# Six-axis palletising robot arm, 150 kg at 2.2 m

**Who and why**
- Food and parcel warehouses that run their own lines and pay for every repair. Lifting by hand injures people, and a stopped line costs more than a spare part.
- They want a floor-standing six-axis arm with a light vacuum gripper. They will later fit heavier grippers of their own.

**Performance**
- Payload 150 kg with gripper, its centre up to 300 mm beyond the tool flange.
- Reach 2.2 m from the turning axis to the wrist.
- Half a turn at full load and reach within 2.5 s; five cycles a minute, two shifts a day.
- Stations spread over 300° round the arm.
- Sets cartons down level, and tips them on their side.
- Returns to a place within 1 mm.
- Supplied gripper: single flat cartons up to 5 kg.

**Must fit**
- Existing floor plates: eight M24 threads on an 800 mm circle, at 37.5° and 50° on both sides of the fore-and-aft line, front and rear.
- Tool face to ISO 9409-1: 160 mm circle, eleven M12, 12 mm dowel, 100 mm pilot.
- Separate control cabinet on a 400 V supply; air at 6 bar.

**Limits**
- Floor space 1,150 x 850 mm, connectors included.
- Mass 1,100 kg with gripper, for the sites' lift trucks.
- Indoors, 5 to 40 °C, carton dust.

**Safety and upkeep**
- ISO 10218-1.
- Holds its load when power fails, and knows its position afterwards.
- Each axis can be let go singly to free a person, but not by accident.
- Any motor can be changed on site without taking the arm's links apart.
- Gear oil can be changed on site.

**Business**
- 400 a year.
- Factory cost up to €25,000 without the cabinet.

**Design reasoning**

## What 150 kg at full stretch asks

1. **The shoulder sets the scale.** The links measure 975 mm from shoulder to elbow, and 200 up and 887 forward from elbow to wrist. With the shoulder 320 mm ahead of the turning axis, the reach is 320 + 975 + √(200² + 887²) = 2,204 mm. The load's centre lies another 500 mm out, so it loads the shoulder with 1,470 N x 2.38 m = 3,500 N m. The arm's own weight adds about 4,200, which makes 7,700 N m.

2. **Turning needs peak torque.** Arm and load have an inertia of about 2,000 kg m² at full stretch. At 100°/s, half a turn within 2.5 s needs 2.5 rad/s², or 5,000 N m.

## Holding the arm up without a balancer

3. **Six serial axes, no parallel rods.** A rod linkage keeps the flange level with fewer motors, but cannot tip a carton on its side.

4. **The shoulder drive carries all the weight.** A counterweight 0.5 m behind the shoulder would need 4,200 / (9.81 x 0.5) = 860 kg to balance the arm alone, which breaks the mass limit. A gas spring is lighter, but gives the operator one more unit to renew. A 36 N m motor on a 265:1 cycloidal reducer gives 36 x 265 x 0.88 = 8,400 N m, rated at 8,300. That is 8 % above the need, which rests on an estimated arm weight.

5. **The lower arm hangs on one side.** A fork would need a second bearing where motor 2 stands. The reducers' own main bearings take the tilting moment instead. The arm is cranked 105 mm outward, so that the elbow's reducer and motor fit beside it and the forearm stays in the middle plane. Twenty M16 screws on a 218 mm circle hold about 31,000 N m by friction (20 x 120 kN x 0.12 x 0.109 m), against 13,500 at peak.

## Keeping the middle free for cables

6. **Axis 1.** A motor on the turning axis would block the cables' way, and a harness outside would wind round the base. The motor stands 140 mm off the axis and drives a hollow 36:1 reducer through 22 and 118 teeth, 193:1 in all. A fixed sleeve of 72 mm bore leads the harness up the middle.

7. **Axis 4.** The forearm's tube is hollow for the same reason. Two spur stages, 62.9:1, turn it from a motor beside the barrel. Axis 5 uses the same designs of motor pinion, first wheel and layshaft, which serves the cost aim.

8. **Axes 5 and 6 have their motors in the wrist.** Drive shafts through the tube would fill it. The two motors, 17 kg, cost about 280 N m at the shoulder. Motor 6's plug lies on the tilt axis and comes out through a hollow trunnion.

9. **Axis 3.** The harness leaves the lower arm on the elbow's axis and returns through an eye in the sector that the arm never sweeps. Its 1.2 m loop only twists, 125° each way.

## Torque, axis by axis

| Axis | Needed, N m | Rated / peak, N m |
|---|---|---|
| 1 | 5,000 to speed up | 3,900 / 9,800 |
| 2 | 7,700 to hold | 8,300 / 13,500 |
| 3 | 2,070 from the load, about 700 from the forearm | 3,100 / 7,800 |
| 4 | 770 with the wrist bent | 860 / 1,800 |
| 5 | 770 | 1,000 / 1,800 |
| 6 | holds the load up to 0.28 m off its axis | 410 / 1,020 |

The last pinion's tooth flanks rate axis 5, not its motor. The tube's wheel sits on a 1 in 12 taper that holds 2,200 N m, above axis 4's peak. Eight M12 screws hold each tilt trunnion with the same 2,200 N m, since its faces are degreased for a friction of 0.15.

## Play in the wrist

10. **Adjustable gears.** Hobbed and ground gears in fixed seats would keep the castings' centre-distance errors. Each wrist gear shaft runs in two eccentric bushes with 0.15 mm of throw. Set to 0.02 to 0.05 mm of backlash, they leave about 2 minutes of arc, or 0.3 mm at the load's centre. On axis 4 the bushes turn from outside, so the operator can take up wear with the box shut.

## Stops that are cheap to renew

11. **A sacrificial pin on axis 1.** It meets a lug on the base just beyond ±170°. At peak torque the lug pushes with 9,800 / 0.294 = 33 kN, 86 mm below the seat. In the 40 mm spigot that gives 460 MPa. A crash at full speed bends the pin; one cross screw frees it. Axes 2, 3 and 5 meet polyurethane blocks; only the controller limits axes 4 and 6.

## Base, box and gripper

12. **Four feet carry the floor bolts**, and the connector box sits low behind the base, its lid at 248 mm, under the frame that turns past it. Feet and box together measure 1,003 x 730 mm.

13. **Release buttons** for the six brakes lie 4 mm deep in a guard plate and are live only with the cabinet's service key turned. On mains current alone they would be dead in a power cut, so the cabinet needs a 24 V battery of 7 Ah that feeds them through the same key; it isn't in the model yet. A brake draws 0.9 A, so one axis can be kept free for 7 / 0.9 = 7.8 hours.

14. **The gripper's bars are its vacuum manifold.** Four 42 N cups hold 168 N, 3.4 times the weight of 5 kg.

## How the pieces are made at 400 a year

- **Base, frame, lower arm, elbow housing, tube, tilt housing:** ductile iron, sand cast and machined. Patterns pay at this volume, and cores give closed boxes that weldments would need many seams for.
- **Wrist fork and the three covers on elbow and wrist:** sand-cast aluminium A356. At the fork each kilogram takes about 16 N m from the shoulder's 600 N m reserve.
- **Pinions, shafts and the two output wheels:** 16MnCr5, turned, hobbed and case hardened, seats ground. The other wheels are 42CrMo4. The three slow meshes also have ground teeth.
- **Connector box and brackets:** laser-cut sheet, folded where needed; what is tapped is plate, 6 mm thick in the box. No press tools.
- **Gripper:** sawn box tube, turned hub, milled tips, welded.
- **Bought:** six servo motors with brakes and resolvers, four reducers, taper bearings, seals, ejector, cups, connectors, battery.

## Cables and air

Each motor has a power, a brake and a resolver cable. They run from the box up the sleeve. Those of axes 3 to 6 go on through the lower arm and round the elbow loop, and those of axes 5 and 6 through the tube in a polyethylene liner. An air hose and a valve lead go with them and reach the gripper through a coil under the wrist.

## Order of assembly

1. Upside down in a stand: slew reducer, frame, stop pin, base, cable sleeve. Turn it over.
2. Motor 1, shoulder reducer, motor 2, lower arm.
3. Elbow housing with its reducer, then motor 3.
4. On the bench: tilt housing with reducer 6, motor 6 and flange; hang it in the fork, add motor 5 and its gears, screw on the tube.
5. Motor 4, then the tube into the elbow; set its bearings, fit the gears, close the cover, set the backlash.
6. Connector box, harness, covers, oil, gripper.

**Service:** every motor unscrews from its own seat. Motor 6 comes out upward with the wrist tilted, after its plug is freed under the left cheek's cover. Sling the arm before taking out motor 2 or 3, and prop the tool head for motor 4 or 5, since their brakes hold them.

## Check against the brief

- **150 kg at 300 mm:** met for holding torque at axes 3 to 6, by the table; not shown at axis 2. If the arm is heavy by 985 / 911, as the pieces' sum is, it needs 3,500 + 4,200 x 1.08 = 8,000 of its 8,300 N m. The links must be weighed and their moment summed; above 4,800 N m motor 2 must grow. Heat to be tested.
- **Reach:** met, 2,204 mm.
- **Half turn:** 2.2 s by calculation; to be tested.
- **Five cycles a minute:** axis 1 averages 9,800 x √(1.42 / 12) = 3,400 N m, under its rating; the other axes to be tested. Two eight-hour shifts make 4,800 cycles a day; the life of reducers, gears and harness is still to be worked out for them.
- **300° of stations:** met, 340°.
- **Level and tipped cartons:** met with the forearm up to 15° above level. The gripper limits axis 5 to 105°, so a steeper forearm cannot point it straight down.
- **1 mm:** to be tested; there are no encoders after the gears.
- **5 kg cartons:** level and at rest, the cups hold 3.4 times the weight. At a friction of 0.5, a half turn in 2.5 s at full reach (8.7 m/s²) takes 5 x (9.81 + 8.7 / 0.5) = 136 N of their 168, and a carton held still on its side takes 98 N. Both miss the usual factor of 2, so larger cups must be chosen, then tested.
- **Floor plate and tool face:** met: eight 25 mm holes on an 800 mm circle at 37.5° and 50°; eleven M12 and a 12 mm dowel on a 160 mm circle, with a 100 mm pilot.
- **Cabinet, 400 V and air:** met, by one power socket, one signal socket and one air inlet.
- **Floor space:** met, 1,003 x 730 mm over the sockets, which leaves 147 mm behind them for the plugs.
- **Mass:** met, 911 kg specified against 1,100. A sum over the pieces comes nearer 985 kg, so the first arm is weighed.
- **Dust and temperature:** seals on every gearbox and foam on the box; to be tested.
- **ISO 10218-1:** to be assessed with the cabinet.
- **Holding and position after a power cut:** brakes on all motors, and a battery that keeps the count; to be tested.
- **Freeing a person:** one button an axis, but open until the cabinet has its 24 V battery. Before release each button must have freed its axis with the mains off. Axes 2 to 5 can drop when let go, so a label must tell the user to sling the arm or prop the tool head first.
- **Motor and oil changes:** met: each motor leaves with the links in place, and each gearbox has plugs to fill and drain it.
- **€25,000:** not costed; quotes for castings and bought units must still be summed. Sand castings, the missing balancer, the shared gears and laser-cut sheet serve it.

**Weak spots:** the shoulder's reserve is 8 %; the supplied gripper uses a fraction of the payload; the hose coil's travel over axes 5 and 6 is unproven until tried end to end; the first aluminium covers must be cut open to look for shrinkage.

design.py (build123d, millimetres) builds the pieces and their assembly, and ends with product, the parts list, where each made piece names the folder of its shop programs. Its other words: bodies: what moves as one, the first standing still; joins: how the copies of a body hold; joints: a tree, each at 0 in the pose drawn; couples: gears, screws, belts and cables; cables: drawn only; order: each copy with the way it comes from, and how far; show: about six seconds of the product at work; stands: false if it is held, hung or bolted down; mounted: what a wall, door or bench holds; carries: the load of its use; yearly: how many are made in a year; spec: the ratings, loads, sizes and flows of such a product; drives: what moves each axis; tools: tool points with their payload; tolerances: datums, sizes and fits that matter, by piece. Part 1 of 5:

FILE: design.py
"""Six-axis industrial robot, 150 kg at 2.2 m, with a vacuum cross for palletising.

Each link is drawn in its own frame: x forward, y to the robot's left, z up when all axes stand at zero.
"""

import math
from collections import namedtuple
from functools import cache

from build123d import *


# ---- Axes
SHOULDER_X, SHOULDER_Z = 320, 680
ARM_LENGTH = 975
ELBOW_RISE = 200
FOREARM_LENGTH = 887
FLANGE_X = 200
POSE = (-16, 7, 16, 0, 67, 29)
RANGES = ((-170, 170), (-65, 140), (-180, 70), (-300, 300), (-130, 130), (-300, 300))
SPEEDS = (100, 90, 90, 150, 120, 190)
OVERRUN = 2  # degrees from the end of a range to its buffer

# ---- Shop sizes
DRAFT = math.tan(math.radians(1.5))
LEAD_IN = 0.8
SLIP, WIDE_SLIP = 0.04, 0.14  # a spigot or journal is so much under its bore; a reducer's more
PRESS = 0.05  # a pressed shaft is so much over its bore
MIDDLE_PRESS = 0.08  # the same for the tilt shaft, whose fit alone carries the middle wheel's peak torque
DRIVE_FIT = 0.1  # the tube's taper is so much over the bore of its wheel, which is driven up 1.2 mm cold and holds 2200 N m or more
DOWEL_OVERSIZE = 0.015  # of a hardened dowel, m6
SLOT_REACH = 1  # a dowel that only clocks stands in a slot, which reaches so far each way from it
DOWEL_POSITION, DOWEL_SLIP = 0.03, 0.02  # two round dowels: the zone for their holes, and the oversize reamer for the piece that lifts off
END_PLAY = 0.4  # between a gear shaft's bearing and its cover
GASKET_T, GASKET_GAP = 1, 0.8  # free and squeezed
FOAM_T, FOAM_GAP = 3, 2  # the same for the foam seals of the connector box
CUP_PRESS = 0.08  # a taper bearing's seat is so much under its cup
PITCH = {3: 0.5, 4: 0.7, 5: 0.8, 6: 1, 8: 1.25, 10: 1.5, 12: 1.75, 16: 2}
CLEAR = {3: 3.4, 4: 4.5, 5: 5.5, 6: 6.6, 8: 9, 10: 11, 12: 13.5, 16: 17.5}
HEAD = {3: 5.5, 4: 7, 5: 8.5, 6: 10, 8: 13, 10: 16, 12: 18, 16: 24}  # ISO 4762
SOCKET = {3: 2.5, 4: 3, 5: 4, 6: 5, 8: 6, 10: 8, 12: 10, 16: 14}
DRILL_POINT, JIG_POINT = 140, 118
PLUG_D, PLUG_PITCH, PLUG_LENGTH = 16, 1.5, 12  # DIN 908 oil plug
DRAIN_D, DRAIN_PITCH, DRAIN_LENGTH, DRAIN_SUNK = 10, 1, 8, 1  # DIN 906 taper plug
SMALL_RING = (10, 2)  # O-ring at the drain of axis 1 and on the stems of the setting bushes
PIN_D, PIN_SUNK = 4, 7  # pins that point at a scale or clock a bush

# ---- End stops of polyurethane
# Axis 5 meets a buffer at 131 degrees, and full load at full speed ends at 133.7; the tool flange clears the fork to 135.2.
BUFFER_D, BUFFER_H, BUFFER_STUD, BUFFER_AT = 40, 20, 8, 30
# r: from the axis; y: across the lower arm; seat: from its middle. The drive's peak torque puts under 30 MPa on a damper.
Damper = namedtuple("Damper", "r y length width height seat")
SHOULDER_DAMPER = Damper(234, -92, 70, 30, 40, 40)
ELBOW_DAMPER = Damper(210, -191, 50, 26, 34, 22)
DAMPER_PLATE = 4

# ---- Servo motors: the flange lies on z = 0, the body stands to +z
Plug = namedtuple("Plug", "d height thread pitch")
MOTOR_PLUG, POWER_PLUG = Plug(28, 16, 23, 1), Plug(46, 24, 40, 1.5)
TRUNNION_PLUG = MOTOR_PLUG._replace(height=78)  # it reaches through the hollow trunnion into the cable cheek
Motor = namedtuple("Motor", "square flat cap_flat length cap flange bolt_circle bolt spigot stator rotor shaft socket plug")
MAIN_MOTOR = Motor(190, 116, 92, 295, 80, 18, 215, 12, 130, 156, 92, 40, 170, POWER_PLUG)
SHOULDER_MOTOR = MAIN_MOTOR._replace(stator=172, rotor=113)
ELBOW_MOTOR = Motor(150, 90, 72, 280, 70, 15, 165, 10, 130, 122, 72, 40, 150, MOTOR_PLUG)
ROLL_MOTOR = Motor(130, 80, 76, 250, 52, 12, 145, 8, 110, 108, 62, 30, 150, MOTOR_PLUG)
TILT_MOTOR = ROLL_MOTOR._replace(length=216, socket=112)
TURN_MOTOR = ROLL_MOTOR._replace(length=160, cap_flat=64, socket=76)
HOOD, HOOD_LENGTH, KNOB = ((-60, 38), (-86, 38, 3), (-97, -20), (-97, -49, 3), (-60, -49)), 85, (68, 18)  # on motor 4
MOTOR_CORNER, MOTOR_SPIGOT_H, MOTOR_WALL = 25, 8, 4
MOTOR_BEARINGS = {40: (68, 15), 30: (55, 13)}  # 6008 and 6006 by their bore
MOTOR_SEALS = {40: (52, 6), 30: (42, 6)}  # lip seals by their bore; they keep the gear oil from winding and brake
MOTOR_SOCKET_H = 7
ORING_CORD, ORING_GROOVE = 3, 2.5

# ---- Cycloidal reducers: the case's flange lies on z = 0, the output looks to +z
Reducer = namedtuple("Reducer", "flange_d flange_h sunk body_d rear front output_d output_z bore case_bolts output_bolts ratio")
REDUCER_1 = Reducer(440, 22, 0, 376, 37, 59, 300, 68, 100, (410, 16, 12), (250, 18, 16), 36)
REDUCER_2 = Reducer(400, 25, 0, 340, 55, 58, 280, 70, 60, (372, 20, 12), (218, 20, 16), 265)
REDUCER_3 = Reducer(325, 20, 0, 280, 50, 45, 230, 55, 60, (304, 16, 10), (190, 16, 12), 219)
REDUCER_6 = Reducer(190, 37, 15, 146, 30, 39, 120, 45, 36, (168, 12, 8), (72, 8, 10), 105)
REDUCER_SPIGOT_H, PILOT_DEPTH = 12, 5

# ---- Involute spur gears
# shift: of the pinion's profile, in modules; the wheel's is the opposite. thinning: of each tooth, half the backlash of the mesh as drawn.
Stage = namedtuple("Stage", "module pinion wheel width shift thinning pressure_angle", defaults=(20,))
SLEW_STAGE = Stage(2, 22, 118, 20, 0, 0.08)
FIRST_STAGE = Stage(1.25, 17, 136, 18, 0, 0.05)  # axes 4 and 5 share it, with its layshaft
ROLL_STAGE = Stage(2.5, 15, 118, 22, 0.3, 0.05)
MIDDLE_STAGE = Stage(2.5, 15, 80, 20, 0.3, 0.05)
TILT_STAGE = Stage(3, 18, 65, 29, 0.4, 0.06, 25)
# Each wrist gear shaft runs in two eccentric bushes, which are drawn fully open. Both are turned alike until the ground teeth
# have 0.02 to 0.05 of backlash at the tightest place; about 2 minutes of arc are left at the axis.
BUSH_D, BUSH_LIP, BUSH_THROW = 54, 1, 0.15
BUSH_FLANGE, BUSH_CIRCLE, BUSH_STEPS = (72, 3), 63, 30  # axis 5: a pin holds each bush by one of the holes in its flange
SETTING_CUP, SETTING_WALL, STEM_D, STEM_LENGTH, STEM_THREAD = 20, 17, 10, 32, 18  # axis 4: each bush is turned and locked from outside, by its stem
STEM_SLOT, STEM_WASHER, STEM_RING_SEAT = (2, 2), (10.5, 20, 2), (16, 1.5)
Key = namedtuple("Key", "shaft width height sunk length")  # DIN 6885 A
MAIN_KEY, PINION_KEY = Key(24, 8, 7, 4, 25), Key(17, 5, 5, 3, 20)
LAY_KEY, MIDDLE_KEY, TUBE_KEY = Key(26, 8, 7, 4, 25), Key(42, 8, 7, 4, 18), Key(110, 8, 7, 4, 25)  # the last two only clock their wheels
SHANK_DEPTH, SHANK_PLAY = 27, 0.03  # a pinion's shank stands so deep behind the motor's flange
PINION_GRIP, INPUT_GRIP = 70, 50  # under the head of the M6 screw that draws it into the rotor
LAY_BEARING, ROLLER_D, ROLLER_LENGTH, ROLLERS = (20, 47, 14), 7.5, 9, 11  # NUP204
# Levels in a wrist gear train, from the motor's seat
GEAR_POCKET, GEAR_FLOOR, FIRST_LEVEL, SECOND_LEVEL, GEAR_ROOF = 6, 20, 24, 52, 76

# ---- Base
SKIRT_R, DECK_Z, BASE_WALL = 337, 178, 14
NECK_R, NECK_TOP_R, BASE_TOP, BASE_PLATE = 208, 197, 255, 28
PAD_IN, PAD_OUT, PAD_WIDTH, PAD_TOP, PAD_STEP, PAD_HOLE_R = 240, 328, 50, 190, 15, 306
RAMP_Z, RAMP_HALF = 118, (48, 84)
FOOT_H, FOOT_X, FOOT_Y, FOOT_START = 36, 395, 365, (205, 160)
RIB_WIDTH = 26
SIDE_RIB, END_RIB = ((150, 275), 62, 92), ((275, 128), 35, 122)  # root, heading, length
FLOOR_BOLT_R, FLOOR_BOLT_ANGLES, FLOOR_HOLE = 400, (37.5, 50), 25  # for M24
FOOT_HOLES, FOOT_HOLE = ((314, 328), (360, 328)), 18
TUNNEL_X, TUNNEL_HALF, TUNNEL_Z, TUNNEL = -342, 190, 112, (-110, 110, -36, 36, 25)
STOP_R, STOP_LUG_HALF, STOP_LUG_TOP, STOP_LUG_ROOT = 294, 20, 272, (34, 226)
DRAIN_1_R, DRAIN_1_ANGLE, DRAIN_1_Z, DRAIN_1_MOUTH, DRAIN_WAY = 105, -120, 237, 200.5, 8
SYNC_R, SYNC_ANGLE = 396, 155  # the scale of axis 1
SLEEVE_D, SLEEVE_BORE, SLEEVE_TOP, SLEEVE_FLANGE, SLEEVE_BOLT_CIRCLE = 80, 72, 413, (130, 6), 108

# ---- Connector box
SHEET, PLATE, BEND_R = 2.5, 6, 3  # what is tapped is plate
BOX_REAR, BOX_HALF, BOX_BOTTOM, BOX_TOP = -572, 310, 62, 248
BOX_FRONT_CHAMFER, BOX_REAR_CHAMFER, BOX_MOUTH = 56, 40, 205
PANEL_HALF, PANEL_BOLT_Y = 240, 222
POWER_SOCKET, SIGNAL_SOCKET, AIR_SOCKET = (0, 125, (112, 35)), (-120, 140, 32), (120, 125, 16)  # y, z, hole
POWER_FLANGE, POWER_BOLTS, MODULE_STEP = (140, 43), (130, 32), 14.7  # rectangular connector of size 24B with six modules
BUTTON_STEP, BUTTON_Y, BUTTON_Z, BUTTON_D, BUTTON_PITCH, BUTTON_DEPTH = 32, 100, 195, 12, 0.75, 23
GUARD, FINGER_HOLE = (58, 200), 26
MEASURING_BOARD, BRAKE_BOARD, BOARD_T, STANDOFF_H = (160, 120), (160, 70), 1.6, 10
BOARD_PLUG_X, BOARD_PLUG_H = [-55 + 22 * k for k in range(6)], 6  # one plug for each axis
RESOLVER_PLUG_Y, BUS_PLUG, BATTERY_PLUG, SCREEN_PLUG = 45, (-66, -10), (66, -10), (-73, 40)
BRAKE_PLUG_Y, BUTTON_PLUG_Y, BRAKE_SUPPLY_PLUG = -20, 20, (-70, 0)

# ---- Frame
RING_R, RING_BOTTOM, RING_TOP = 257, 295, 398
REDUCER_1_Z, GEAR_ROOM_TOP, FRAME_WALL, BOLT_LEDGE = 318, 384, 15, 38
MOTOR_1_Z, MOTOR_1_ANGLE, PAD_MILLED_TO = 415, 163, -30
DRUM_R, DRUM_BACK, DRUM_FACE = 234, -72, 40
DISC_R, DISC_FACE, MOTOR_2_Y = 190, 74, 71
REDUCER_2_Y = -40
PLINTH_R, PLINTH_TOP, PLINTH_REAR = 212, 452, 62
BUTTRESS_Y, SHELF_Z = 94, 535
LIP_WIDTH, LIP_LEAN = 24, 11
CROWN_PAD = (76, -66, 254)  # width, back, height over the axis
BUTTRESS_BOSS_AT, BUTTRESS_BOSS = (235, 445), (26, 8)
STOP_SEAT_Z, STOP_PIN_D, STOP_PIN_SHANK, STOP_COLLAR_H, STOP_PIN_LENGTH, STOP_SLEEVE_D = 338, 50, 34, 50, 106, 42
# The solid pin bears the drive's peak torque at 460 MPa; a crash at full speed bends it by some 30 mm, and it is renewed.
STOP_SPIGOT_D, STOP_SPIGOT_H, STOP_SCREW_H, CHIN_TOP = 40, 56, 44, 410
LUG_HEELS = ([(110, 258), (215, 130), (186, 104), (137, 160)], [(100, 262), (140, 200), (125, 168)])  # behind the rear and the front stop face
DRAIN_2_R, DRAIN_2_ANGLE = 215, -96
HARNESS_PAD_X, HARNESS_CLAMP_Z, HARNESS_CLAMP_HEIGHT = 60, 430, 80
POINTER_BOLTS, POINTER_Z, POINTER_HALF = [(0, 312), (0, 334)], 284, 8

# ---- Lower arm: z along it, half width in x, outer and inner side in y
ARM_ROWS = ((-20, 164, -262, -112), (60, 160, -262, -112), (200, 149, -261, -111), (420, 132, -268, -134),
            (640, 117, -290, -188), (820, 114, -303, -215), (930, 122, -305, -217), (985, 130, -305, -217))
ARM_EDGE_R, ARM_WALL = 15, 12
Hub = namedtuple("Hub", "z r face seat rim pocket_r scoop")
SHOULDER_HUB = Hub(0, 175, -105, -135, -150, 138, (-26, 92))
ELBOW_HUB = Hub(ARM_LENGTH, 145, -210, -237, -248, 113, (16, -75))
HUB_RELIEF = 14
ARM_HOLE_Z, ARM_HOLE_D = 516, 84
LEDGE_Z, LEDGE_Y = (285, 305), -98
ARM_BOSS_X, ARM_BOSS_AT, ARM_BOSS = 120, (-210, 550), (26, 20)  # on the front face
INDEX_2_R, INDEX_3_ANGLE = 260, 35

# ---- Elbow housing, about axis 4
BARREL_R, BARREL_WALL, COLLAR_R, COLLAR_X = 101, 13, 130, (118, 204)
TOP_PAD_X, TOP_PAD_HALF, TOP_PAD_Z = (-92, 58), 50, 138
SIDE_PAD_X, SIDE_PAD_HALF, SIDE_PAD_Y = (160, 190), 52, 130.5
LOW_PAD_X, LOW_PAD_HALF, LOW_PAD_Z = 121, 42, 118
POST_Y, POST_D, POST_LENGTH, HOLDER_T, HOLDER_BOLTS = 143, 22, 48, 25, [(0, -36), (0, 36)]  # posts for the calibration tool
GEARBOX_FRONT, GEARBOX_SPLIT, GEARBOX_REAR, GEARBOX_RIM = -146, -215, -276, 16
GEARBOX_R, LAY_LOBE_R, MOTOR_LOBE_R = 174, 108, 30
BROW_X, BROW_SLOPE, BROW_CORNER = -132, 36, (40, 38)  # the gearbox's front rises from its rim, except round motor 4
GEARBOX_DOWEL_D, GEARBOX_DOWEL_LENGTH, DOWEL_BOSS_R = 10, 30, 11
MOTOR_4_X, LAY_ANGLE, MOTOR_4_ANGLE = -155, 20, -64
ELBOW_DRUM_R, ELBOW_DRUM_Y, MOTOR_3_Y, REDUCER_3_Y = 180, (-195, -90), -93, -160
HAUNCH_R, HAUNCH_Y = 222, -207
DOME_R, DOME_X, DOME_AT = 116, (28, 186), (-60, -18)
TUBE_D, TUBE_BORE, TUBE_TAIL_D, TUBE_FLANGE_D, TUBE_FLANGE_H, TUBE_SPIGOT_D, TUBE_BOLT_CIRCLE = 180, 80, 100, 224, 40, 140, 201
FRONT_BEARING, REAR_BEARING, TILT_BEARING = (150, 210, 38), (120, 165, 29), (80, 110, 20)  # 32930, 32924, 32916
FRONT_SEAL, REAR_SEAL, SMALL_SEAL = (180, 210, 15), (100, 120, 12), (80, 100, 7)
ShaftNut = namedtuple("ShaftNut", "thread outside height pitch")
LOCK_NUT, WHEEL_NUT = ShaftNut(115, 150, 22, 2), ShaftNut(105, 140, 18, 2)  # one sets the tube's bearings, the other holds its wheel
WHEEL_SEAT_D, WHEEL_SEAT_LENGTH, WHEEL_TAPER = 112, 36, 1 / 12
WHEEL_HUB_D, WHEEL_HUB_LENGTH, PULLER_CIRCLE = 154, 40, 190
LOOP_D, LOOP_BEND, LOOP_HOLE = 40, 120, 50  # the harness's sleeve across axis 3
EYE_R, EYE_ANGLE, EYE_RIM, EYE_BOLT_R, EYE_BOLT_ANGLES = 320, 18, 12, 204, (33, 48)  # about axis 3, where the lower arm never comes
CLIP_WIDTH, CLIP_WALL, CLIP_TAB, CLIP_REACH = 15, 3, 2, 30
LINER_D, LINER_WALL, LINER_LENGTH, LINER_SEAT = 75, 3, 692, 12
GRIP_X, GRIP_T, GRIP_SLOT = -520, 12, (54, 11)

# ---- Wrist, about its centre
ROOT_X, ROOT_HALF_H, CHEEK_R, CHEEK_KNEE = -495, 112, 120, -290
CHEEK_IN, FORK_HALF, FORK_RIM = 98, 140, 15
NOSE_X, NOSE_ANGLE, POST_X = -154, 50, 137
MOTOR_5_Y = -92
TILT_BOSS_R, TILT_BOSS_Y = 76, 85
TILT_SEAL_Y, TILT_BEARING_Y, CAGE_ROOM_D = 94, 98, 102  # the bearing's cage runs free between the seal and the cup's shoulder
CUP_RIM_Y, CUP_RIM_D = 114, 124  # the cheek's floor rises round the cup
COVER_FACE, COVER_EDGE, COVER_CHAMFER, COVER_WALL = 187, 158, 36, 6
COVER_TAPER = ((-275, 187), (-385, 174), (-495, 153))
COVER_RIBS, COVER_RIB_H = ((-480, -205), (-35, 84)), 3
CHEEK_STEP_X, CHEEK_STEP_Y, CHEEK_STEP_Z, SHAFT_BOSS_R = (-190, -65), -105, 90, 52
EAR_R, EAR_IN, EAR_OUT = 62, 68, 84
INDEX_5_R, INDEX_5_ANGLE, INDEX_6_ANGLE, OIL_6_X, OIL_6_ANGLES = 98, 30, 240, 102, (120, 300)
INDEX_5_Y, INDEX_5_SEAT = 79, (10, 7)  # the spot face on which the pin of axis 5 stands
CUP_R, CUP_X, CUP_ROOM_R = 96, 47, 85
MOTOR_6_X, REDUCER_6_X = TURN_MOTOR.socket, 125  # the motor's plug lies on axis 5
TRUNNION_BORE, TRUNNION_BOLT_CIRCLE, TRUNNION_PILOT_D, TRUNNION_PILOT, TRUNNION_FLANGE = 36, 58, 76, 4, (94, 10)
SHIM, GREASE_RING_T = (80.1, 100, 0.5), 0.5  # the shim is picked to preload the tilt bearings
FLANGE_D, FLANGE_H, FLANGE_HUB_D = 200, 22, 140
RIM_HOLES_ANGLE, RIM_HOLES = 75, [(-10, 0), (10, 0)]  # in the flange's rim, for a calibration tool
TOOL_CIRCLE, TOOL_PILOT_D, TOOL_PILOT_H, TOOL_DOWEL = 160, 100, 8, 12  # ISO 9409-1-160-11-M12

# ---- Gripper
CROSS_SPAN, BAR_W, BAR_H, BAR_WALL, TIP_H = 490, 50, 40, 4, 74
GRIPPER_HUB_D, GRIPPER_PLATE_H, GRIPPER_BOSS_D, GRIPPER_HUB_H = 184, 10, 110, 18
HUB_DOWEL_SLIP = 0.05  # the pilot centres the hub, and the dowel only clocks it
CUP_D, CUP_H, CUP_WELL, CUP_THREAD = 40, 36, (44, 24), (9.73, 0.907)  # G1/8; the bellows stand 12 out of their wells and give 10
AIR_WAY, EJECTOR_X, HOSE_EYE_Y, HOSE_EYE_Z, HOSE_EYE_R = 8, 102, -55, 26, 18


# ======== Planes, patterns and features that the pieces share

def on_x(x, way, y=0, z=0):
    return Plane((x, y, z), x_dir=(0, 1, 0), z_dir=(way, 0, 0))


def on_y(y, way, x=0, z=0):
    return Plane((x, y, z), x_dir=(1, 0, 0), z_dir=(0, way, 0))


def on_z(z, way=1, x=0, y=0):
    return Plane((x, y, z), x_dir=(1, 0, 0), z_dir=(0, 0, way))


def polar(r, angle, about=(0, 0)):
    return about[0] + r * math.cos(math.radians(angle)), about[1] + r * math.sin(math.radians(angle))


def radial(r, angle, z=0, about=Plane.XY):
    """A face that looks outward from the normal of a plane; its y runs along that normal."""
    return Plane(about.location * Plane((*polar(r, angle), z), x_dir=(*polar(1, angle + 90), 0), z_dir=(*polar(1, angle), 0)).location)


def bolt_circle(d, count, start=None):
    start = 180 / count if start is None else start
    return [polar(d / 2, start + 360 * k / count) for k in range(count)]


def four_ways(points):
    return [(sx * x, sy * y) for sx, sy in ((1, 1), (-1, 1), (-1, -1), (1, -1)) for x, y in points]


def centres(stage):
    return stage.module * (stage.pinion + stage.wheel) / 2


def rounded(corners):
    """The circles that round a polygon's corners (x, y, radius), anticlockwise; hollow corners get a negative radius."""
    if sum(a[0] * b[1] - a[1] * b[0] for a, b in zip(corners, [*corners[1:], corners[0]])) < 0:
        corners = corners[::-1]
    circles = []
    for k, corner in enumerate(corners):
        here = Vector(corner[:2])
        come = (here - Vector(corners[k - 1][:2])).normalized()
        go = (Vector(corners[(k + 1) % len(corners)][:2]) - here).normalized()
        r = math.copysign(corner[2], come.cross(go).Z) if len(corner) > 2 else 0
        centre = here + Vector(-come.Y - go.Y, come.X + go.X) * (r / (1 + come.dot(go)))
        circles.append((centre.X, centre.Y, r))
    return circles


def outline(circles, grow=0.0):
    """The face inside a line that runs anticlockwise round circles (x, y, radius), tangent to each."""
    circles = [(Vector(x, y), r + grow) for x, y, r in circles]
    runs = []
    for (a, ra), (b, rb) in zip(circles, [*circles[1:], circles[0]]):
        way = (b - a).normalized().rotate(Axis.Z, math.degrees(math.asin((ra - rb) / (b - a).length)))
        out = Vector(way.Y, -way.X)
        runs.append((a + out * ra, b + out * rb, way))
    edges = []
    for (start, end, way), (onward, _, _) in zip(runs, [*runs[1:], runs[0]]):
        edges.append(Edge.make_line(start, end))
        if (onward - end).length > 1e-6:
            edges.append(Edge.make_tangent_arc(end, way, onward))
    return Face(Wire(edges))


def polygon(corners):
    return outline(rounded(corners))


def oblong(x0, x1, y0, y1, r=0):
    return rounded([(x0, y0, r), (x1, y0, r), (x1, y1, r), (x0, y1, r)])


def crowned(u0, u1, v0, v1, r=0):
    """Corners of a rectangle that the parting crosses at v = 0: its two u sides are drafted both ways."""
    return [(u0 - v0 * DRAFT, v0, r), (u1 + v0 * DRAFT, v0, r), (u1, 0), (u1 - v1 * DRAFT, v1, r), (u0 + v1 * DRAFT, v1, r), (u0, 0)]


def turned(profile, plane=Plane.XY, mode=Mode.ADD):
    """Revolves corners (radius, height, edge radius) about the plane's normal."""
    section = Plane(plane.origin, x_dir=plane.x_dir, z_dir=-plane.y_dir) * polygon(profile)
    revolve(section, Axis(plane.origin, plane.z_dir), mode=mode)


def ring(inner_d, outer_d, z0, z1, plane=Plane.XY, mode=Mode.ADD):
    turned([(inner_d / 2, z0), (outer_d / 2, z0), (outer_d / 2, z1), (inner_d / 2, z1)], plane, mode)


def prism(face, plane, z0, z1, mode=Mode.ADD):
    extrude(plane.offset(z0) * face, amount=z1 - z0, dir=plane.z_dir, mode=mode)


def tapered(circles, plane, levels, mode=Mode.ADD):
    """Lofts an outline through levels (height, how far it has grown)."""
    loft([plane.offset(z) * outline(circles, grow) for z, grow in levels], ruled=True, mode=mode)


def drafted(circles, plane, z0, z1, mode=Mode.ADD):
    """Draws an outline from z0 to z1; it is widest at the parting, z = 0, or at the end nearest to it."""
    widest = min(max(0, z0), z1)
    tapered(circles, plane, [(z, -abs(z - widest) * DRAFT) for z in sorted({z0, widest, z1})], mode)


def boss(face, d, height):
    """A small round boss on a cast wall."""
    turned([(0, -5), (d / 2 + 1, -5), (d / 2, height, 2), (0, height)], face)


# A face looks out of the metal. Holes and bores start in it; a recess has it for its floor.
# seat: diameter and height of the spot face or counterbore above the face.
Holes = namedtuple("Holes", "face points d depth through pitch seat reamed point", defaults=(True, 0, None, False, DRILL_POINT))
Bore = namedtuple("Bore", "face d depth lead_in island", defaults=(LEAD_IN, 0))
Recess = namedtuple("Recess", "face width corner height")
Slot = namedtuple("Slot", "face width depth")  # along the face's x


def tapped(face, points, d, depth, through=False, seat=None):
    return Holes(face, points, d, depth, through, PITCH[d], seat)


def reamed(face, points, d, depth, through=False):
    return Holes(face, points, d, depth, through, reamed=True)


def oil_ports(face, points, depth):
    return Holes(face, points, PLUG_D, depth, True, PLUG_PITCH, (24, 8))


def drain_port(face):
    return Holes(face, [(0, 0)], DRAIN_D, DRAIN_LENGTH + 4, False, DRAIN_PITCH)


def oil_way(port, length):
    """The tap's drill goes on to the oil."""
    return Holes(port.face, port.points, DRAIN_D - DRAIN_PITCH, length, False, point=JIG_POINT)


def pin_hole(face, at=(0, 0), sunk=PIN_SUNK):
    return reamed(face, [at], PIN_D, sunk + 0.5)


def motor_bolts(motor):
    return bolt_circle(motor.bolt_circle, 4)


def motor_seat(face, motor, height):
    return Recess(face, motor.square + 3, MOTOR_CORNER + 1.5, height)


def bush_seat(name, mouth, throw, play=0):
    """The seat of an eccentric bush, the room for its flange and the hole for its pin. The mouth lies on the shaft's axis."""
    face = Plane(mouth.origin - Vector(throw) * BUSH_THROW, x_dir=throw, z_dir=mouth.z_dir)
    sunk = BUSH_FLANGE[1] + 0.2 + play
    return {
        f"{name}_flange": Bore(face, BUSH_FLANGE[0] + 1, sunk, 0),
        f"{name}_bush": Bore(face.offset(-sunk), BUSH_D, LAY_BEARING[2] + BUSH_LIP + play - sunk, 0.5),
        f"{name}_pin": pin_hole(face.offset(-sunk), (-BUSH_CIRCLE / 2, 0)),
    }


def setting_seat(bottom, throw, depth, spot_face):
    """The seat of a setting bush, the room for its O-ring and the hole for its stem. The bottom lies on the shaft's axis."""
    floor = Plane(bottom.origin - Vector(throw) * BUSH_THROW, x_dir=throw, z_dir=bottom.z_dir)
    outside = Plane(floor.offset(-SETTING_WALL).origin, x_dir=throw, z_dir=-floor.z_dir)
    return dict(
        lay_bush=Bore(floor.offset(depth), BUSH_D, depth, 0.5),
        lay_ring=Bore(floor, *STEM_RING_SEAT, 0),
        lay_stem=Holes(outside, [(0, 0)], STEM_D + 0.5, SETTING_WALL, seat=(26, spot_face)),
    )


def drilled(holes):
    """Diameter and full depth of the drill that goes before a tap or reamer."""
    if holes.pitch:
        return round((holes.d - holes.pitch) * 20) / 20, holes.depth + (0 if holes.through else 3 * holes.pitch)
    if holes.reamed:
        return round((holes.d - 0.15) * 20) / 20, holes.depth + (0 if holes.through else 1)
    return holes.d, holes.depth


def point_length(d, angle=DRILL_POINT):
    return d / 2 / math.tan(math.radians(angle / 2))


def hole_shape(holes):
    d, depth = drilled(holes)
    wall = [(holes.d / 2, 0), (holes.d / 2, -depth)]
    if holes.pitch and not holes.through:
        wall[1:] = [(holes.d / 2, -holes.depth), (d / 2, -holes.depth), (d / 2, -depth)]
    mouth = [(0, holes.seat[1]), (holes.seat[0] / 2, holes.seat[1]), (holes.seat[0] / 2, 0)] if holes.seat else [(0, 0)]
    with BuildPart() as hole:
        turned([*mouth, *wall, (0, -depth - (0 if holes.through else point_length(d, holes.point)))])
    return hole.part


def slot_outline(slot):
    return outline([(x, 0, slot.width / 2) for x in (-SLOT_REACH, SLOT_REACH)])


def cut(*features):
    """Takes holes, bores, slots and recesses out of the piece that is being built."""
    for f in features:
        if isinstance(f, Holes):
            hole = hole_shape(f)
            add([f.face.location * Pos(*p) * hole for p in f.points], mode=Mode.SUBTRACT)
        elif isinstance(f, Bore):
            mouth = [(f.d / 2 + f.lead_in, 0), (f.d / 2, -f.lead_in)] if f.lead_in else [(f.d / 2, 0)]
            turned([(f.island / 2, 0), *mouth, (f.d / 2, -f.depth), (f.island / 2, -f.depth)], f.face, Mode.SUBTRACT)
        elif isinstance(f, Slot):
            prism(slot_outline(f), f.face, -f.depth, 0, Mode.SUBTRACT)
        else:
            half = f.width / 2
            prism(outline(oblong(-half, half, -half, half, f.corner)), f.face, 0, f.height, Mode.SUBTRACT)


# ======== Base

PAD_ANGLES = [side * PAD_STEP * (k + 0.5) for side in (1, -1) for k in range(1, 11)]
BASE_UNDER = BASE_TOP - BASE_PLATE
BOX_BOLTS = four_ways([(150, 32)])
SYNC_BRACKET_AT, SYNC_BOLTS = (-325, 152), [(0, -18), (0, 18)]
BASE_CUTS = dict(
    pilot=Bore(on_z(BASE_TOP), REDUCER_1.output_d, PILOT_DEPTH),
    sleeve=Bore(on_z(BASE_TOP - PILOT_DEPTH), SLEEVE_D, BASE_PLATE - PILOT_DEPTH + 3),
    bolts=Holes(on_z(BASE_TOP - PILOT_DEPTH), bolt_circle(*REDUCER_1.output_bolts[:2]), CLEAR[16], BASE_PLATE - PILOT_DEPTH),
    dowel=Slot(on_z(BASE_TOP - PILOT_DEPTH, 1, REDUCER_1.output_bolts[0] / 2), 8, 10),
    under=Bore(on_z(BASE_UNDER - 3, -1), 280, 3, 0, 220),
    sleeve_bolts=tapped(on_z(BASE_UNDER - 3, -1), bolt_circle(SLEEVE_BOLT_CIRCLE, 4), 6, 14),
    pads=tapped(on_z(PAD_TOP), [polar(PAD_HOLE_R, a) for a in PAD_ANGLES], 10, 14),
    floor=Holes(on_z(FOOT_H - 2), four_ways([polar(FLOOR_BOLT_R, a) for a in FLOOR_BOLT_ANGLES]), FLOOR_HOLE, FOOT_H - 2, seat=(46, 2)),
    tips=Holes(on_z(0, -1), four_ways(FOOT_HOLES), FOOT_HOLE, FOOT_H),
    sync=tapped(on_z(DECK_Z - 4, 1, *SYNC_BRACKET_AT), SYNC_BOLTS, 6, 12),
    box=tapped(on_x(TUNNEL_X, -1, z=TUNNEL_Z), BOX_BOLTS, 8, 16),
    earth=tapped(on_z(BASE_UNDER - 3, -1, -75, 45), [(0, 0)], 5, 9),
    sump=Holes(on_z(BASE_TOP - PILOT_DEPTH - 1.5), [polar(DRAIN_1_R, DRAIN_1_ANGLE)], DRAIN_WAY, 12, False, seat=(14.4, 1.5)),
    drain=drain_port(radial(DRAIN_1_MOUTH, DRAIN_1_ANGLE, DRAIN_1_Z)),
)
BASE_CUTS["drain_way"] = oil_way(BASE_CUTS["drain"], DRAIN_1_MOUTH - DRAIN_1_R + 5)


def ramp_shape(drop=0):
    """The slope that is cut out of the deck's front."""
    with BuildPart() as ramp:
        sections = []
        for x, z, half in ((NECK_R - 2 - drop, DECK_Z + 3 - drop / 2, RAMP_HALF[0] + drop), (SKIRT_R + 4, RAMP_Z - drop, RAMP_HALF[1] + drop)):
            sections.append(on_x(x, 1) * polygon([(-half, z, 4), (half, z, 4), (half + 3, z + 90), (-half - 3, z + 90)]))
        loft(sections, ruled=True)
    return ramp.part


@cache
def base_skin(stock=0):
    with BuildPart() as pad:
        drafted(oblong(PAD_IN, PAD_OUT, -PAD_WIDTH / 2, PAD_WIDTH / 2, 4), Plane.XY, DECK_Z - 8, PAD_TOP)
    with BuildPart() as base:
        turned([(0, -stock), (SKIRT_R + stock * DRAFT, -stock), (SKIRT_R - DECK_Z * DRAFT, DECK_Z, 3), (NECK_R, DECK_Z, 6),
                (NECK_TOP_R - stock * (NECK_R - NECK_TOP_R) / (BASE_TOP - DECK_Z), BASE_TOP + stock), (0, BASE_TOP + stock)], Plane.XY.rotated((0, 0, 90)))
        add(ramp_shape(), mode=Mode.SUBTRACT)
        add([Rot(0, 0, a) * pad.part for a in PAD_ANGLES])  # seats for extra stops
        for sx, sy in four_ways([(1, 1)]):
            foot = [(150, 270, 8), (FOOT_START[0], FOOT_Y, 10), (FOOT_X, FOOT_Y, 30), (FOOT_X, FOOT_START[1] + 35, 10), (275, FOOT_START[1] - 40, 8)]
            tapered(rounded([(sx * x, sy * y, r) for x, y, r in foot]), Plane.XY, [(-stock, stock * DRAFT), (FOOT_H, -FOOT_H * DRAFT)])
            for (x, y), heading, length in (SIDE_RIB, END_RIB) if sx > 0 else (SIDE_RIB,):
                dx, dy = polar(1, heading)
                along = Plane((sx * x, sy * y, 0), x_dir=(sx * dx, sy * dy, 0), z_dir=(0, 0, 1))
                half = RIB_WIDTH / 2
                loft([along.offset(2) * outline(oblong(-4, length, -half - 4, half + 4, 5)),
                      along.offset(DECK_Z - 4) * outline(oblong(0, length * 0.6, -half, half, 5))], ruled=True)
                tapered(oblong(-4, length, -half - 4, half + 4, 5), along, [(-stock, (stock + 2) * DRAFT), (2, 0)])
        rear = oblong(TUNNEL_X - 9, -250, -TUNNEL_HALF, TUNNEL_HALF, 8)  # the face for the connector box
        tapered(rear, Plane.XY, [(-stock, stock * DRAFT), (DECK_Z - 4, (4 - DECK_Z) * DRAFT)])
        drafted(oblong(-PAD_OUT, -RING_R - 6, -STOP_LUG_HALF - 2, STOP_LUG_HALF + 2, 6), Plane.XY, DECK_Z - 8, STOP_LUG_TOP)
        half, top = STOP_LUG_ROOT
        tapered(oblong(-PAD_OUT - 2, 6 - RING_R, -half, half, 14), Plane.XY, [(DECK_Z - 8, 0), (top, -10)])
    return base.part


@cache
def base_room():
    inside, neck, below = SKIRT_R - BASE_WALL, NECK_R - BASE_WALL - 4, 20
    with BuildPart() as room:
        turned([(0, -below), (inside + below * DRAFT, -below), (inside - (DECK_Z - BASE_WALL) * DRAFT, DECK_Z - BASE_WALL, 10), (neck, DECK_Z - BASE_WALL, 12),
                (neck - 8, BASE_UNDER - 3, 10), (0, BASE_UNDER - 3)], Plane.XY.rotated((0, 0, 90)))
        add(ramp_shape(BASE_WALL + 2), mode=Mode.SUBTRACT)
    return room.part


@cache
def tunnel_room():
    """The flat for the connector box, and the harness's way from it into the base"""
    with BuildPart() as room:
        prism(outline(oblong(-TUNNEL_HALF - 5, TUNNEL_HALF + 5, BOX_BOTTOM - 12, DECK_Z)), Plane.YZ, TUNNEL_X - 20, TUNNEL_X)
        prism(outline(oblong(*TUNNEL)), on_x(0, 1, z=TUNNEL_Z), TUNNEL_X - 5, TUNNEL_X + 50)
    return room.part


def make_base():
    with BuildPart() as base:
        add(base_skin())
        add(base_room(), mode=Mode.SUBTRACT)
        add(tunnel_room(), mode=Mode.SUBTRACT)
        cut(*BASE_CUTS.values())
    return base.part


# ======== Frame

CLAMP_BOLTS = [(-52, 0), (52, 0)]
MOTOR_1_AT = polar(centres(SLEW_STAGE), MOTOR_1_ANGLE)
SHOULDER_AXIS = on_y(0, 1, SHOULDER_X, SHOULDER_Z)
MOTOR_1_FACE, MOTOR_2_FACE = on_z(MOTOR_1_Z, 1, *MOTOR_1_AT), SHOULDER_AXIS.offset(MOTOR_2_Y)
REDUCER_1_FACE, REDUCER_2_FACE = on_z(REDUCER_1_Z, -1), on_y(REDUCER_2_Y, -1, SHOULDER_X, SHOULDER_Z)
DISC_INSIDE = MOTOR_2_Y - 18
RING_MARKS, WEB_BACK = radial(RING_R, 37, RING_BOTTOM + 32), DRUM_BACK + 3
FRAME_CUTS = dict(
    skirt=Bore(on_z(RING_BOTTOM, -1), REDUCER_1.flange_d + 8, REDUCER_1_Z - RING_BOTTOM),
    seat_1=Bore(REDUCER_1_FACE, REDUCER_1.body_d, REDUCER_SPIGOT_H + 2),
    bolts_1=tapped(REDUCER_1_FACE, bolt_circle(*REDUCER_1.case_bolts[:2]), 12, 27),
    pin=Holes(on_z(STOP_SEAT_Z, -1), [(STOP_R, 0)], STOP_SPIGOT_D, STOP_SPIGOT_H + 2, seat=(STOP_PIN_D, 8)),
    pin_bolt=Holes(on_y(WEB_BACK, -1, STOP_R, STOP_SEAT_Z + STOP_SCREW_H), [(0, 0)], CLEAR[8], 2 - WEB_BACK - STOP_SPIGOT_D / 2),
    pilot_1=Bore(MOTOR_1_FACE, MAIN_MOTOR.spigot, MOTOR_1_Z - GEAR_ROOM_TOP),
    motor_1=tapped(MOTOR_1_FACE, motor_bolts(MAIN_MOTOR), 12, 21),
    seal=Bore(on_z(MOTOR_1_Z), SMALL_SEAL[1], SMALL_SEAL[2] + 5),
    sleeve=Bore(on_z(MOTOR_1_Z), SLEEVE_D + 6, MOTOR_1_Z - GEAR_ROOM_TOP, 0),
    oil_1=oil_ports(on_z(RING_TOP + 2), [(0, -140), (10, 140)], RING_TOP + 2 - GEAR_ROOM_TOP),
    well=Bore(on_y(DRUM_BACK, -1, SHOULDER_X, SHOULDER_Z), REDUCER_2.flange_d + 8, REDUCER_2_Y - DRUM_BACK, 0),
    seat_2=Bore(REDUCER_2_FACE, REDUCER_2.body_d, REDUCER_SPIGOT_H + 2),
    bolts_2=tapped(REDUCER_2_FACE, bolt_circle(*REDUCER_2.case_bolts[:2]), 12, 24),
    face_2=motor_seat(MOTOR_2_FACE, MAIN_MOTOR, DISC_FACE - MOTOR_2_Y),
    pilot_2=Bore(MOTOR_2_FACE, MAIN_MOTOR.spigot, MOTOR_2_Y - DISC_INSIDE),
    motor_2=tapped(MOTOR_2_FACE, motor_bolts(MAIN_MOTOR), 12, MOTOR_2_Y - DISC_INSIDE, True),
    oil_2=oil_ports(SHOULDER_AXIS.offset(DISC_FACE - 2), [polar(132, 20), polar(132, 200)], DISC_FACE - 2 - DISC_INSIDE),
    marks=tapped(RING_MARKS, [(-40, 0), (0, 0), (40, 0)], 8, 16),
    pointer=tapped(radial(RING_R, SYNC_ANGLE), POINTER_BOLTS, 6, 12),
    clamp=tapped(on_x(HARNESS_PAD_X, -1, z=HARNESS_CLAMP_Z), CLAMP_BOLTS, 6, 11),
    drain=drain_port(on_y(DRUM_BACK, -1, *polar(DRAIN_2_R, DRAIN_2_ANGLE, (SHOULDER_X, SHOULDER_Z)))),
)
FRAME_CUTS["drain_way"] = oil_way(FRAME_CUTS["drain"], REDUCER_2_Y + BOLT_LEDGE + 10 - DRUM_BACK)


def stop_lugs():
    """Outline and plane of the two lugs that the lower arm's dampers meet."""
    r, _, length, _, height, seat = SHOULDER_DAMPER
    for side, limit, heel in zip((-1, 1), RANGES[1], LUG_HEELS):
        corners = [(seat + height, r - length / 2 - 7), (seat + height, r + length / 2), *heel]
        yield rounded([(side * x, z, 3) for x, z in corners]), Plane(Pos(SHOULDER_X, 0, SHOULDER_Z) * Rot(0, limit + side * OVERRUN, 0) * Plane.XZ.location)


@cache
def frame_skin(stock=0):
    with BuildPart() as plinth:
        turned([(0, RING_TOP - 10), (PLINTH_R, RING_TOP - 10), (PLINTH_R - 2, PLINTH_TOP, 24), (0, PLINTH_TOP + 24)], Plane.XY.rotated((0, 0, 180)))
        prism(polygon(crowned(PLINTH_REAR, RING_R, DRUM_BACK + 6, RING_R)), Plane.XY, RING_BOTTOM, SHOULDER_Z, Mode.INTERSECT)
    with BuildPart() as lip:  # a rim that grows out of the drum's face toward the foot
        turned([(DRUM_R - LIP_WIDTH - 2, 20), (DRUM_R - 2, 20), (DRUM_R - 4, BUTTRESS_Y - 3), (DRUM_R - LIP_WIDTH, BUTTRESS_Y - 3)], SHOULDER_AXIS)
        lean = math.tan(math.radians(LIP_LEAN))
        split(bisect_by=Plane((SHOULDER_X, DRUM_FACE + 12, SHOULDER_Z), z_dir=(0.45 * lean, 1, 0.6 * lean)), keep=Keep.BOTTOM)
    with BuildPart() as frame:
        turned([(0, RING_BOTTOM - stock), (RING_R, RING_BOTTOM - stock), (RING_R, RING_TOP, 16), (0, RING_TOP + 12)])
        turned([(0, DRUM_BACK), (DRUM_R + DRUM_BACK * DRAFT, DRUM_BACK, 4), (DRUM_R, 0), (DRUM_R - DRUM_FACE * DRAFT, DRUM_FACE),
                (DISC_R, DRUM_FACE, 4), (DISC_R - 2, DISC_FACE, 4), (0, DISC_FACE)], SHOULDER_AXIS)
        chin = [(225, STOP_SEAT_Z - 6, 6), (STOP_R + 36, STOP_SEAT_Z - 6, 12)]
        web = [(PLINTH_REAR - 3, RING_TOP - 8, 6), *chin, (490, 530, 20), (SHOULDER_X, SHOULDER_Z, 6), (89, SHOULDER_Z - 20, 6)]
        drafted(rounded(web), Plane.XZ, 4 - DRUM_FACE, -WEB_BACK)
        buttress = [(PLINTH_REAR + 6, RING_TOP - 6, 6), (225, STOP_SEAT_Z - 2, 6), (STOP_R + 30, STOP_SEAT_Z - 2, 12), (450, SHELF_Z - 22, 10),
                    (440, SHELF_Z, 6), (160, SHELF_Z, 30), (100, SHELF_Z + 50, 8)]
        drafted(rounded(buttress), Plane.XZ, -BUTTRESS_Y, 0)
        add([plinth.part, lip.part])
        boss(on_y(BUTTRESS_Y, 1, *BUTTRESS_BOSS_AT), *BUTTRESS_BOSS)
        half = MAIN_MOTOR.square / 2 - 4
        x, y = MOTOR_1_AT
        pad = crowned(x - half, PLINTH_REAR + 14, y - half - 12, y + half, 18)
        pad[3:4] = [(PLINTH_REAR + 12, 70), (x + half + 2, 70, 10), (x + half, y + half, 18)]
        prism(polygon(pad), Plane.XY, RING_TOP - 24, MOTOR_1_Z)
        if stock:  # the pad is machined only as far as motor 1 reaches, short of the plinth
            prism(polygon(pad) & outline(oblong(-RING_R, PAD_MILLED_TO, -RING_R, RING_R)), Plane.XY, MOTOR_1_Z, MOTOR_1_Z + stock)
        width, back, height = CROWN_PAD
        drafted(oblong(SHOULDER_X - width / 2, SHOULDER_X + width / 2, SHOULDER_Z + DRUM_R - 20, SHOULDER_Z + height + 3, 4), Plane.XZ, 0, -back)
        if not stock:  # its top is machined
            split(bisect_by=on_z(SHOULDER_Z + height), keep=Keep.BOTTOM)
        for lug, swung in stop_lugs():
            drafted(lug, swung, -DRUM_BACK - 6, SHOULDER_DAMPER.width / 2 - SHOULDER_DAMPER.y)
        prism(outline(oblong(-65, 65, MOTOR_1_Z - 6, HARNESS_CLAMP_Z + 12)), Plane.YZ, HARNESS_PAD_X, HARNESS_PAD_X + 12)  # for the harness clamp
    return frame.part


@cache
def slew_room():
    """Room for reducer 1 and the centre wheel, as cast."""
    r, ledge = REDUCER_1.body_d / 2 - 4, REDUCER_1_Z + BOLT_LEDGE
    with BuildPart() as room:
        turned([(0, REDUCER_1_Z - 8), (r, REDUCER_1_Z - 8), (r - 1, ledge, 3), (RING_R - FRAME_WALL, ledge, 10), (RING_R - FRAME_WALL, GEAR_ROOM_TOP, 10),
                (73, GEAR_ROOM_TOP), (70, GEAR_ROOM_TOP + 5), (0, GEAR_ROOM_TOP + 5)])  # the roof rises over the wheel's screws
    return room.part


@cache
def shoulder_room():
    r, ledge, roof = REDUCER_2.body_d / 2 - 3, REDUCER_2_Y + BOLT_LEDGE, DRUM_FACE - FRAME_WALL
    with BuildPart() as room:
        turned([(0, REDUCER_2_Y - 8), (r, REDUCER_2_Y - 8), (r - 1, ledge, 3), (DRUM_R - FRAME_WALL, ledge, 10), (DRUM_R - FRAME_WALL, roof, 10),
                (DISC_R - FRAME_WALL, roof, 10), (DISC_R - FRAME_WALL - 2, DISC_INSIDE, 10), (0, DISC_INSIDE)], SHOULDER_AXIS)
    return room.part

@cache
def web_room():
    """The inside of the box that carries the drum; it opens into the slew room"""
    rear, floor, side = PLINTH_REAR + FRAME_WALL + 4, GEAR_ROOM_TOP - 8, DRUM_BACK + FRAME_WALL + 3
    under = [(rear, floor, 3), (RING_R - 28, floor, 3), (RING_R - 20, CHIN_TOP, 8), (STOP_R + 65, CHIN_TOP, 8)]  # the chin is solid round the stop pin
    with BuildPart() as plinth:
        turned([(0, floor + 2), (PLINTH_R - FRAME_WALL, floor + 2), (PLINTH_R - FRAME_WALL - 2, PLINTH_TOP - FRAME_WALL, 12), (0, PLINTH_TOP + 7)], Plane.XY.rotated((0, 0, 180)))
        prism(outline(oblong(rear + 3, RING_R, 0, RING_R)), Plane.XY, RING_BOTTOM, SHOULDER_Z, Mode.INTERSECT)
    with BuildPart() as room:
        prism(polygon([*under, (434, SHELF_Z - FRAME_WALL, 5), (rear + 22, SHELF_Z - FRAME_WALL, 8)]), Plane.XZ, FRAME_WALL - BUTTRESS_Y, -side)
        add(plinth.part)
        turned([(0, DRUM_BACK), (DRUM_R, DRUM_BACK), (DRUM_R, DRUM_FACE, 16), (DISC_R, DRUM_FACE, 4), (DISC_R, BUTTRESS_Y), (0, BUTTRESS_Y)], SHOULDER_AXIS, Mode.SUBTRACT)
    return room.part


def make_frame():
    with BuildPart() as frame:
        add(frame_skin())
        for room in (slew_room(), shoulder_room(), web_room()):
            add(room, mode=Mode.SUBTRACT)
        cut(*FRAME_CUTS.values())
    return frame.part


# ======== Lower arm

CLAMP_SHIFT = 15


def hub_cuts(name, hub, reducer, clamp_shift, seat_width):
    floor = on_y(hub.face - PILOT_DEPTH, 1, z=hub.z)
    wall = hub.face - PILOT_DEPTH - hub.seat
    circle, count, bolt = reducer.output_bolts
    return {
        f"{name}_pilot": Bore(on_y(hub.face, 1, z=hub.z), reducer.output_d, PILOT_DEPTH),
        f"{name}_bolts": Holes(floor, bolt_circle(circle, count), CLEAR[bolt], wall),
        f"{name}_dowel": Slot(on_y(hub.face - PILOT_DEPTH, 1, circle / 2, hub.z), 8, 10),
        f"{name}_clamp": tapped(on_y(hub.seat - 3, -1, z=hub.z + clamp_shift), CLAMP_BOLTS, 6, hub.face - HUB_RELIEF - hub.seat + 3, True),
        f"{name}_seat": Bore(on_y(hub.seat - 3, -1, z=hub.z), circle + HEAD[bolt] + 4, 3, 0, circle + HEAD[bolt] + 4 - 2 * seat_width),
    }


def damper_bolts(damper):
    return [(0, side * (damper.length / 2 - 12)) for side in (1, -1)]


ARM_STOPS = {"Shoulder": (SHOULDER_DAMPER, SHOULDER_DAMPER.r), "Elbow": (ELBOW_DAMPER, ARM_LENGTH - ELBOW_DAMPER.r)}
DAMPER_SEATS = {(name, side): tapped(on_x(side * damper.seat, side, damper.y, z), damper_bolts(damper), 6, 14) for name, (damper, z) in ARM_STOPS.items() for side in (1, -1)}
ARM_CUTS = dict(
    **hub_cuts("shoulder", SHOULDER_HUB, REDUCER_2, CLAMP_SHIFT, 28),
    **hub_cuts("elbow", ELBOW_HUB, REDUCER_3, 0, 24),
    earth=tapped(on_y(SHOULDER_HUB.seat - 3, -1, -40, -40), [(0, 0)], 5, 9),
    index_2=pin_hole(on_y(SHOULDER_DAMPER.y + SHOULDER_DAMPER.width / 2 + 1, 1, z=INDEX_2_R)),
    index_3=pin_hole(radial(ELBOW_HUB.r, -INDEX_3_ANGLE, ELBOW_HUB.face - 5, on_y(0, 1, z=ARM_LENGTH)))._replace(point=JIG_POINT),
)


@cache
def arm_beam(wall=0):
    """The box beam, or with a wall the room inside it."""
    with BuildPart() as beam:
        loft([Plane.XY.offset(z) * polygon([(c[1], c[0], *c[2:]) for c in crowned(outer + wall, inner - wall, wall - half, half - wall, ARM_EDGE_R - wall * 0.8)])
              for z, half, outer, inner in ARM_ROWS])
    return beam.part


@cache
def arm_skin(stock=0):
    with BuildPart() as arm:
        add(arm_beam())
        for hub in (SHOULDER_HUB, ELBOW_HUB):
            turned([(0, hub.rim - 6), (hub.r, hub.rim - 6), (hub.r, hub.face + stock), (0, hub.face + stock)], on_y(0, 1, z=hub.z))
        drafted(oblong(LEDGE_Y - 36, LEDGE_Y, *LEDGE_Z, 6), Plane.YZ, -132, 132)
        boss(on_x(ARM_BOSS_X, 1, *ARM_BOSS_AT), *ARM_BOSS)
        for (_, y, length, width, _, seat), z in ARM_STOPS.values():  # bars that carry the dampers
            drafted(oblong(y - width / 2 - 16, y + width / 2 + 1, z - length / 2 - 1, z + length / 2 + 1, 3), Plane.YZ, -seat, seat)
    return arm.part


@cache
def arm_room():
    """The inside of the beam, less the hubs and the tunnel's wall."""
    with BuildPart() as room:
        add(arm_beam(ARM_WALL))
        for hub in (SHOULDER_HUB, ELBOW_HUB):
            turned([(0, hub.rim - 2), (hub.r - 6, hub.rim - 2, 8), (hub.r + 16, hub.face), (0, hub.face)], on_y(0, 1, z=hub.z), Mode.SUBTRACT)
        ring(0, ARM_HOLE_D + 2 * ARM_WALL - 4, -400, 0, on_y(0, 1, z=ARM_HOLE_Z), Mode.SUBTRACT)
    return room.part


@cache
def arm_mouth(hub):
    """The slanted opening and the round pocket through which a hub's screws and the harness go."""
    tip, heel = (hub.z + s for s in hub.scoop)
    outer = min(ARM_ROWS, key=lambda row: abs(row[0] - heel))[2] - 6
    end = hub.z + math.copysign(hub.r + 10, tip - heel)
    with BuildPart() as mouth:
        prism(polygon([(hub.rim, end), (hub.rim, tip), (outer, heel), (outer, end)]), Plane.YZ, -hub.r - 10, hub.r + 10)
        turned([(0, hub.seat - 3), (hub.pocket_r, hub.seat - 3, 5), (hub.pocket_r + 3, outer), (0, outer)], on_y(0, 1, z=hub.z))
    return mouth.part


def hub_relief(hub):
    """The cast hollow inside a hub's bolt ring."""
    with BuildPart() as relief:
        turned([(0, hub.face - HUB_RELIEF), (hub.pocket_r - 48, hub.face - HUB_RELIEF, 4), (hub.pocket_r - 36, hub.face + 5), (0, hub.face + 5)], on_y(0, 1, z=hub.z))
    return relief.part


def make_lower_arm():
    with BuildPart() as arm:
        add(arm_skin())
        add([room(hub) for room in (arm_mouth, hub_relief) for hub in (SHOULDER_HUB, ELBOW_HUB)], mode=Mode.SUBTRACT)
        add(arm_room(), mode=Mode.SUBTRACT)
        ring(0, ARM_HOLE_D, -400, 0, on_y(0, 1, z=ARM_HOLE_Z), Mode.SUBTRACT)
        cut(*ARM_CUTS.values(), *DAMPER_SEATS.values())
    return arm.part


# ======== Elbow housing and its gear cover

LAY_4_AT = polar(centres(ROLL_STAGE), LAY_ANGLE)
LAY_4_THROW = (0, *polar(1, LAY_ANGLE))
MOTOR_4_AT = polar(centres(FIRST_STAGE), MOTOR_4_ANGLE, LAY_4_AT)
MOTOR_4_CORNER = polar(ROLL_MOTOR.bolt_circle / 2 - 8, -45, MOTOR_4_AT)
GEARBOX = [(0, 0, GEARBOX_R), (*MOTOR_4_CORNER, MOTOR_LOBE_R), (*LAY_4_AT, LAY_LOBE_R)]
GEARBOX_INSIDE = MOTOR_4_X - 8
RIM_LINE = GEARBOX_RIM / 2 + 1
GEARBOX_BOLTS = [*(polar(GEARBOX_R - RIM_LINE, a) for a in (92, 130, 168, 206, 244, 282)), polar(130, 17, polar(GEARBOX_R - RIM_LINE, -73)),
                 polar(MOTOR_LOBE_R - RIM_LINE, -20, MOTOR_4_CORNER), *(polar(LAY_LOBE_R - RIM_LINE, a, LAY_4_AT) for a in (3, 30, 57, 84))]
GEARBOX_DOWELS = [polar(86, -3, polar(GEARBOX_R - DOWEL_BOSS_R - 1, 87)), polar(175, 17, polar(GEARBOX_R - DOWEL_BOSS_R - 1, -73))]  # one on each side of the layshaft
EYE_AT, EYE_BOLTS = polar(EYE_R, EYE_ANGLE), [polar(EYE_BOLT_R, a) for a in EYE_BOLT_ANGLES]
CLIP_Y, CLIP_Z = ELBOW_DRUM_Y[1] + CLIP_WALL + LOOP_D / 2, EYE_AT[1] - ELBOW_RISE - 2 * LOOP_BEND
ELBOW_AXIS = on_y(0, 1, z=-ELBOW_RISE)
MOTOR_3_FACE, REDUCER_3_FACE = ELBOW_AXIS.offset(MOTOR_3_Y), on_y(REDUCER_3_Y, -1, z=-ELBOW_RISE)
MOTOR_4_FACE = on_x(MOTOR_4_X, 1, *MOTOR_4_AT)
ELBOW_INSIDE = REDUCER_3_Y + REDUCER_3.rear + 2
FRONT_BEARING_X = COLLAR_X[1] - FRONT_SEAL[2] - 2 - FRONT_BEARING[2]
REAR_BEARING_X = MOTOR_4_X - GEAR_FLOOR + REAR_BEARING[2]


def from_rear(points):
    return [(y, -z) for y, z in points]


ELBOW_CUTS = dict(
    front_bearing=Bore(on_x(COLLAR_X[1], 1), FRONT_BEARING[1] - CUP_PRESS, COLLAR_X[1] - FRONT_BEARING_X),
    face_4=motor_seat(MOTOR_4_FACE, ROLL_MOTOR, 9),
    pilot_4=Bore(MOTOR_4_FACE, ROLL_MOTOR.spigot, GEAR_FLOOR),
    motor_4=tapped(MOTOR_4_FACE, motor_bolts(ROLL_MOTOR), 8, GEAR_FLOOR + 3),
    rear_bearing=Bore(on_x(MOTOR_4_X - GEAR_FLOOR, -1), REAR_BEARING[1] - CUP_PRESS, REAR_BEARING[2]),
    **setting_seat(on_x(MOTOR_4_X - GEAR_FLOOR + SETTING_CUP, -1, *LAY_4_AT), LAY_4_THROW, SETTING_CUP, 3),
    cover=tapped(on_x(GEARBOX_SPLIT, -1), from_rear(GEARBOX_BOLTS), 6, 15),
    dowels=reamed(on_x(GEARBOX_SPLIT, -1), from_rear(GEARBOX_DOWELS), GEARBOX_DOWEL_D, GEARBOX_DOWEL_LENGTH / 2),
    well=Bore(on_y(ELBOW_DRUM_Y[0], -1, z=-ELBOW_RISE), REDUCER_3.flange_d + 7, REDUCER_3_Y - ELBOW_DRUM_Y[0], 0),
    seat_3=Bore(REDUCER_3_FACE, REDUCER_3.body_d, ELBOW_INSIDE - REDUCER_3_Y),
    bolts_3=tapped(REDUCER_3_FACE, bolt_circle(*REDUCER_3.case_bolts[:2]), 10, 23),
    face_3=motor_seat(MOTOR_3_FACE, ELBOW_MOTOR, 3),
    pilot_3=Bore(MOTOR_3_FACE, ELBOW_MOTOR.spigot, MOTOR_3_Y - ELBOW_INSIDE),
    motor_3=tapped(MOTOR_3_FACE, motor_bolts(ELBOW_MOTOR), 10, MOTOR_3_Y - ELBOW_INSIDE, True),
    oil_3=oil_ports(ELBOW_AXIS.offset(MOTOR_3_Y + 1), [(96, 60), (-96, 60)], MOTOR_3_Y + 1 - ELBOW_INSIDE),
    oil_4=oil_ports(on_x(GEARBOX_FRONT - 5, 1), [(115, 116), (95, -126)], GEARBOX_FRONT - 5 - GEARBOX_INSIDE)._replace(seat=(24, BROW_X - GEARBOX_FRONT + 3)),
    holder=tapped(on_y(SIDE_PAD_Y, 1, sum(SIDE_PAD_X) / 2), HOLDER_BOLTS, 8, 17),
    post=tapped(on_x(SIDE_PAD_X[1], 1, -POST_Y), [(0, 0)], 8, 14, seat=(POST_D + 2, 3)),
    eye=tapped(on_y(HAUNCH_Y, -1, z=-ELBOW_RISE), EYE_BOLTS, 6, 12),
    clip=tapped(on_y(ELBOW_DRUM_Y[1], 1, z=CLIP_Z + CLIP_REACH), [(0, 0)], 6, 12),
)
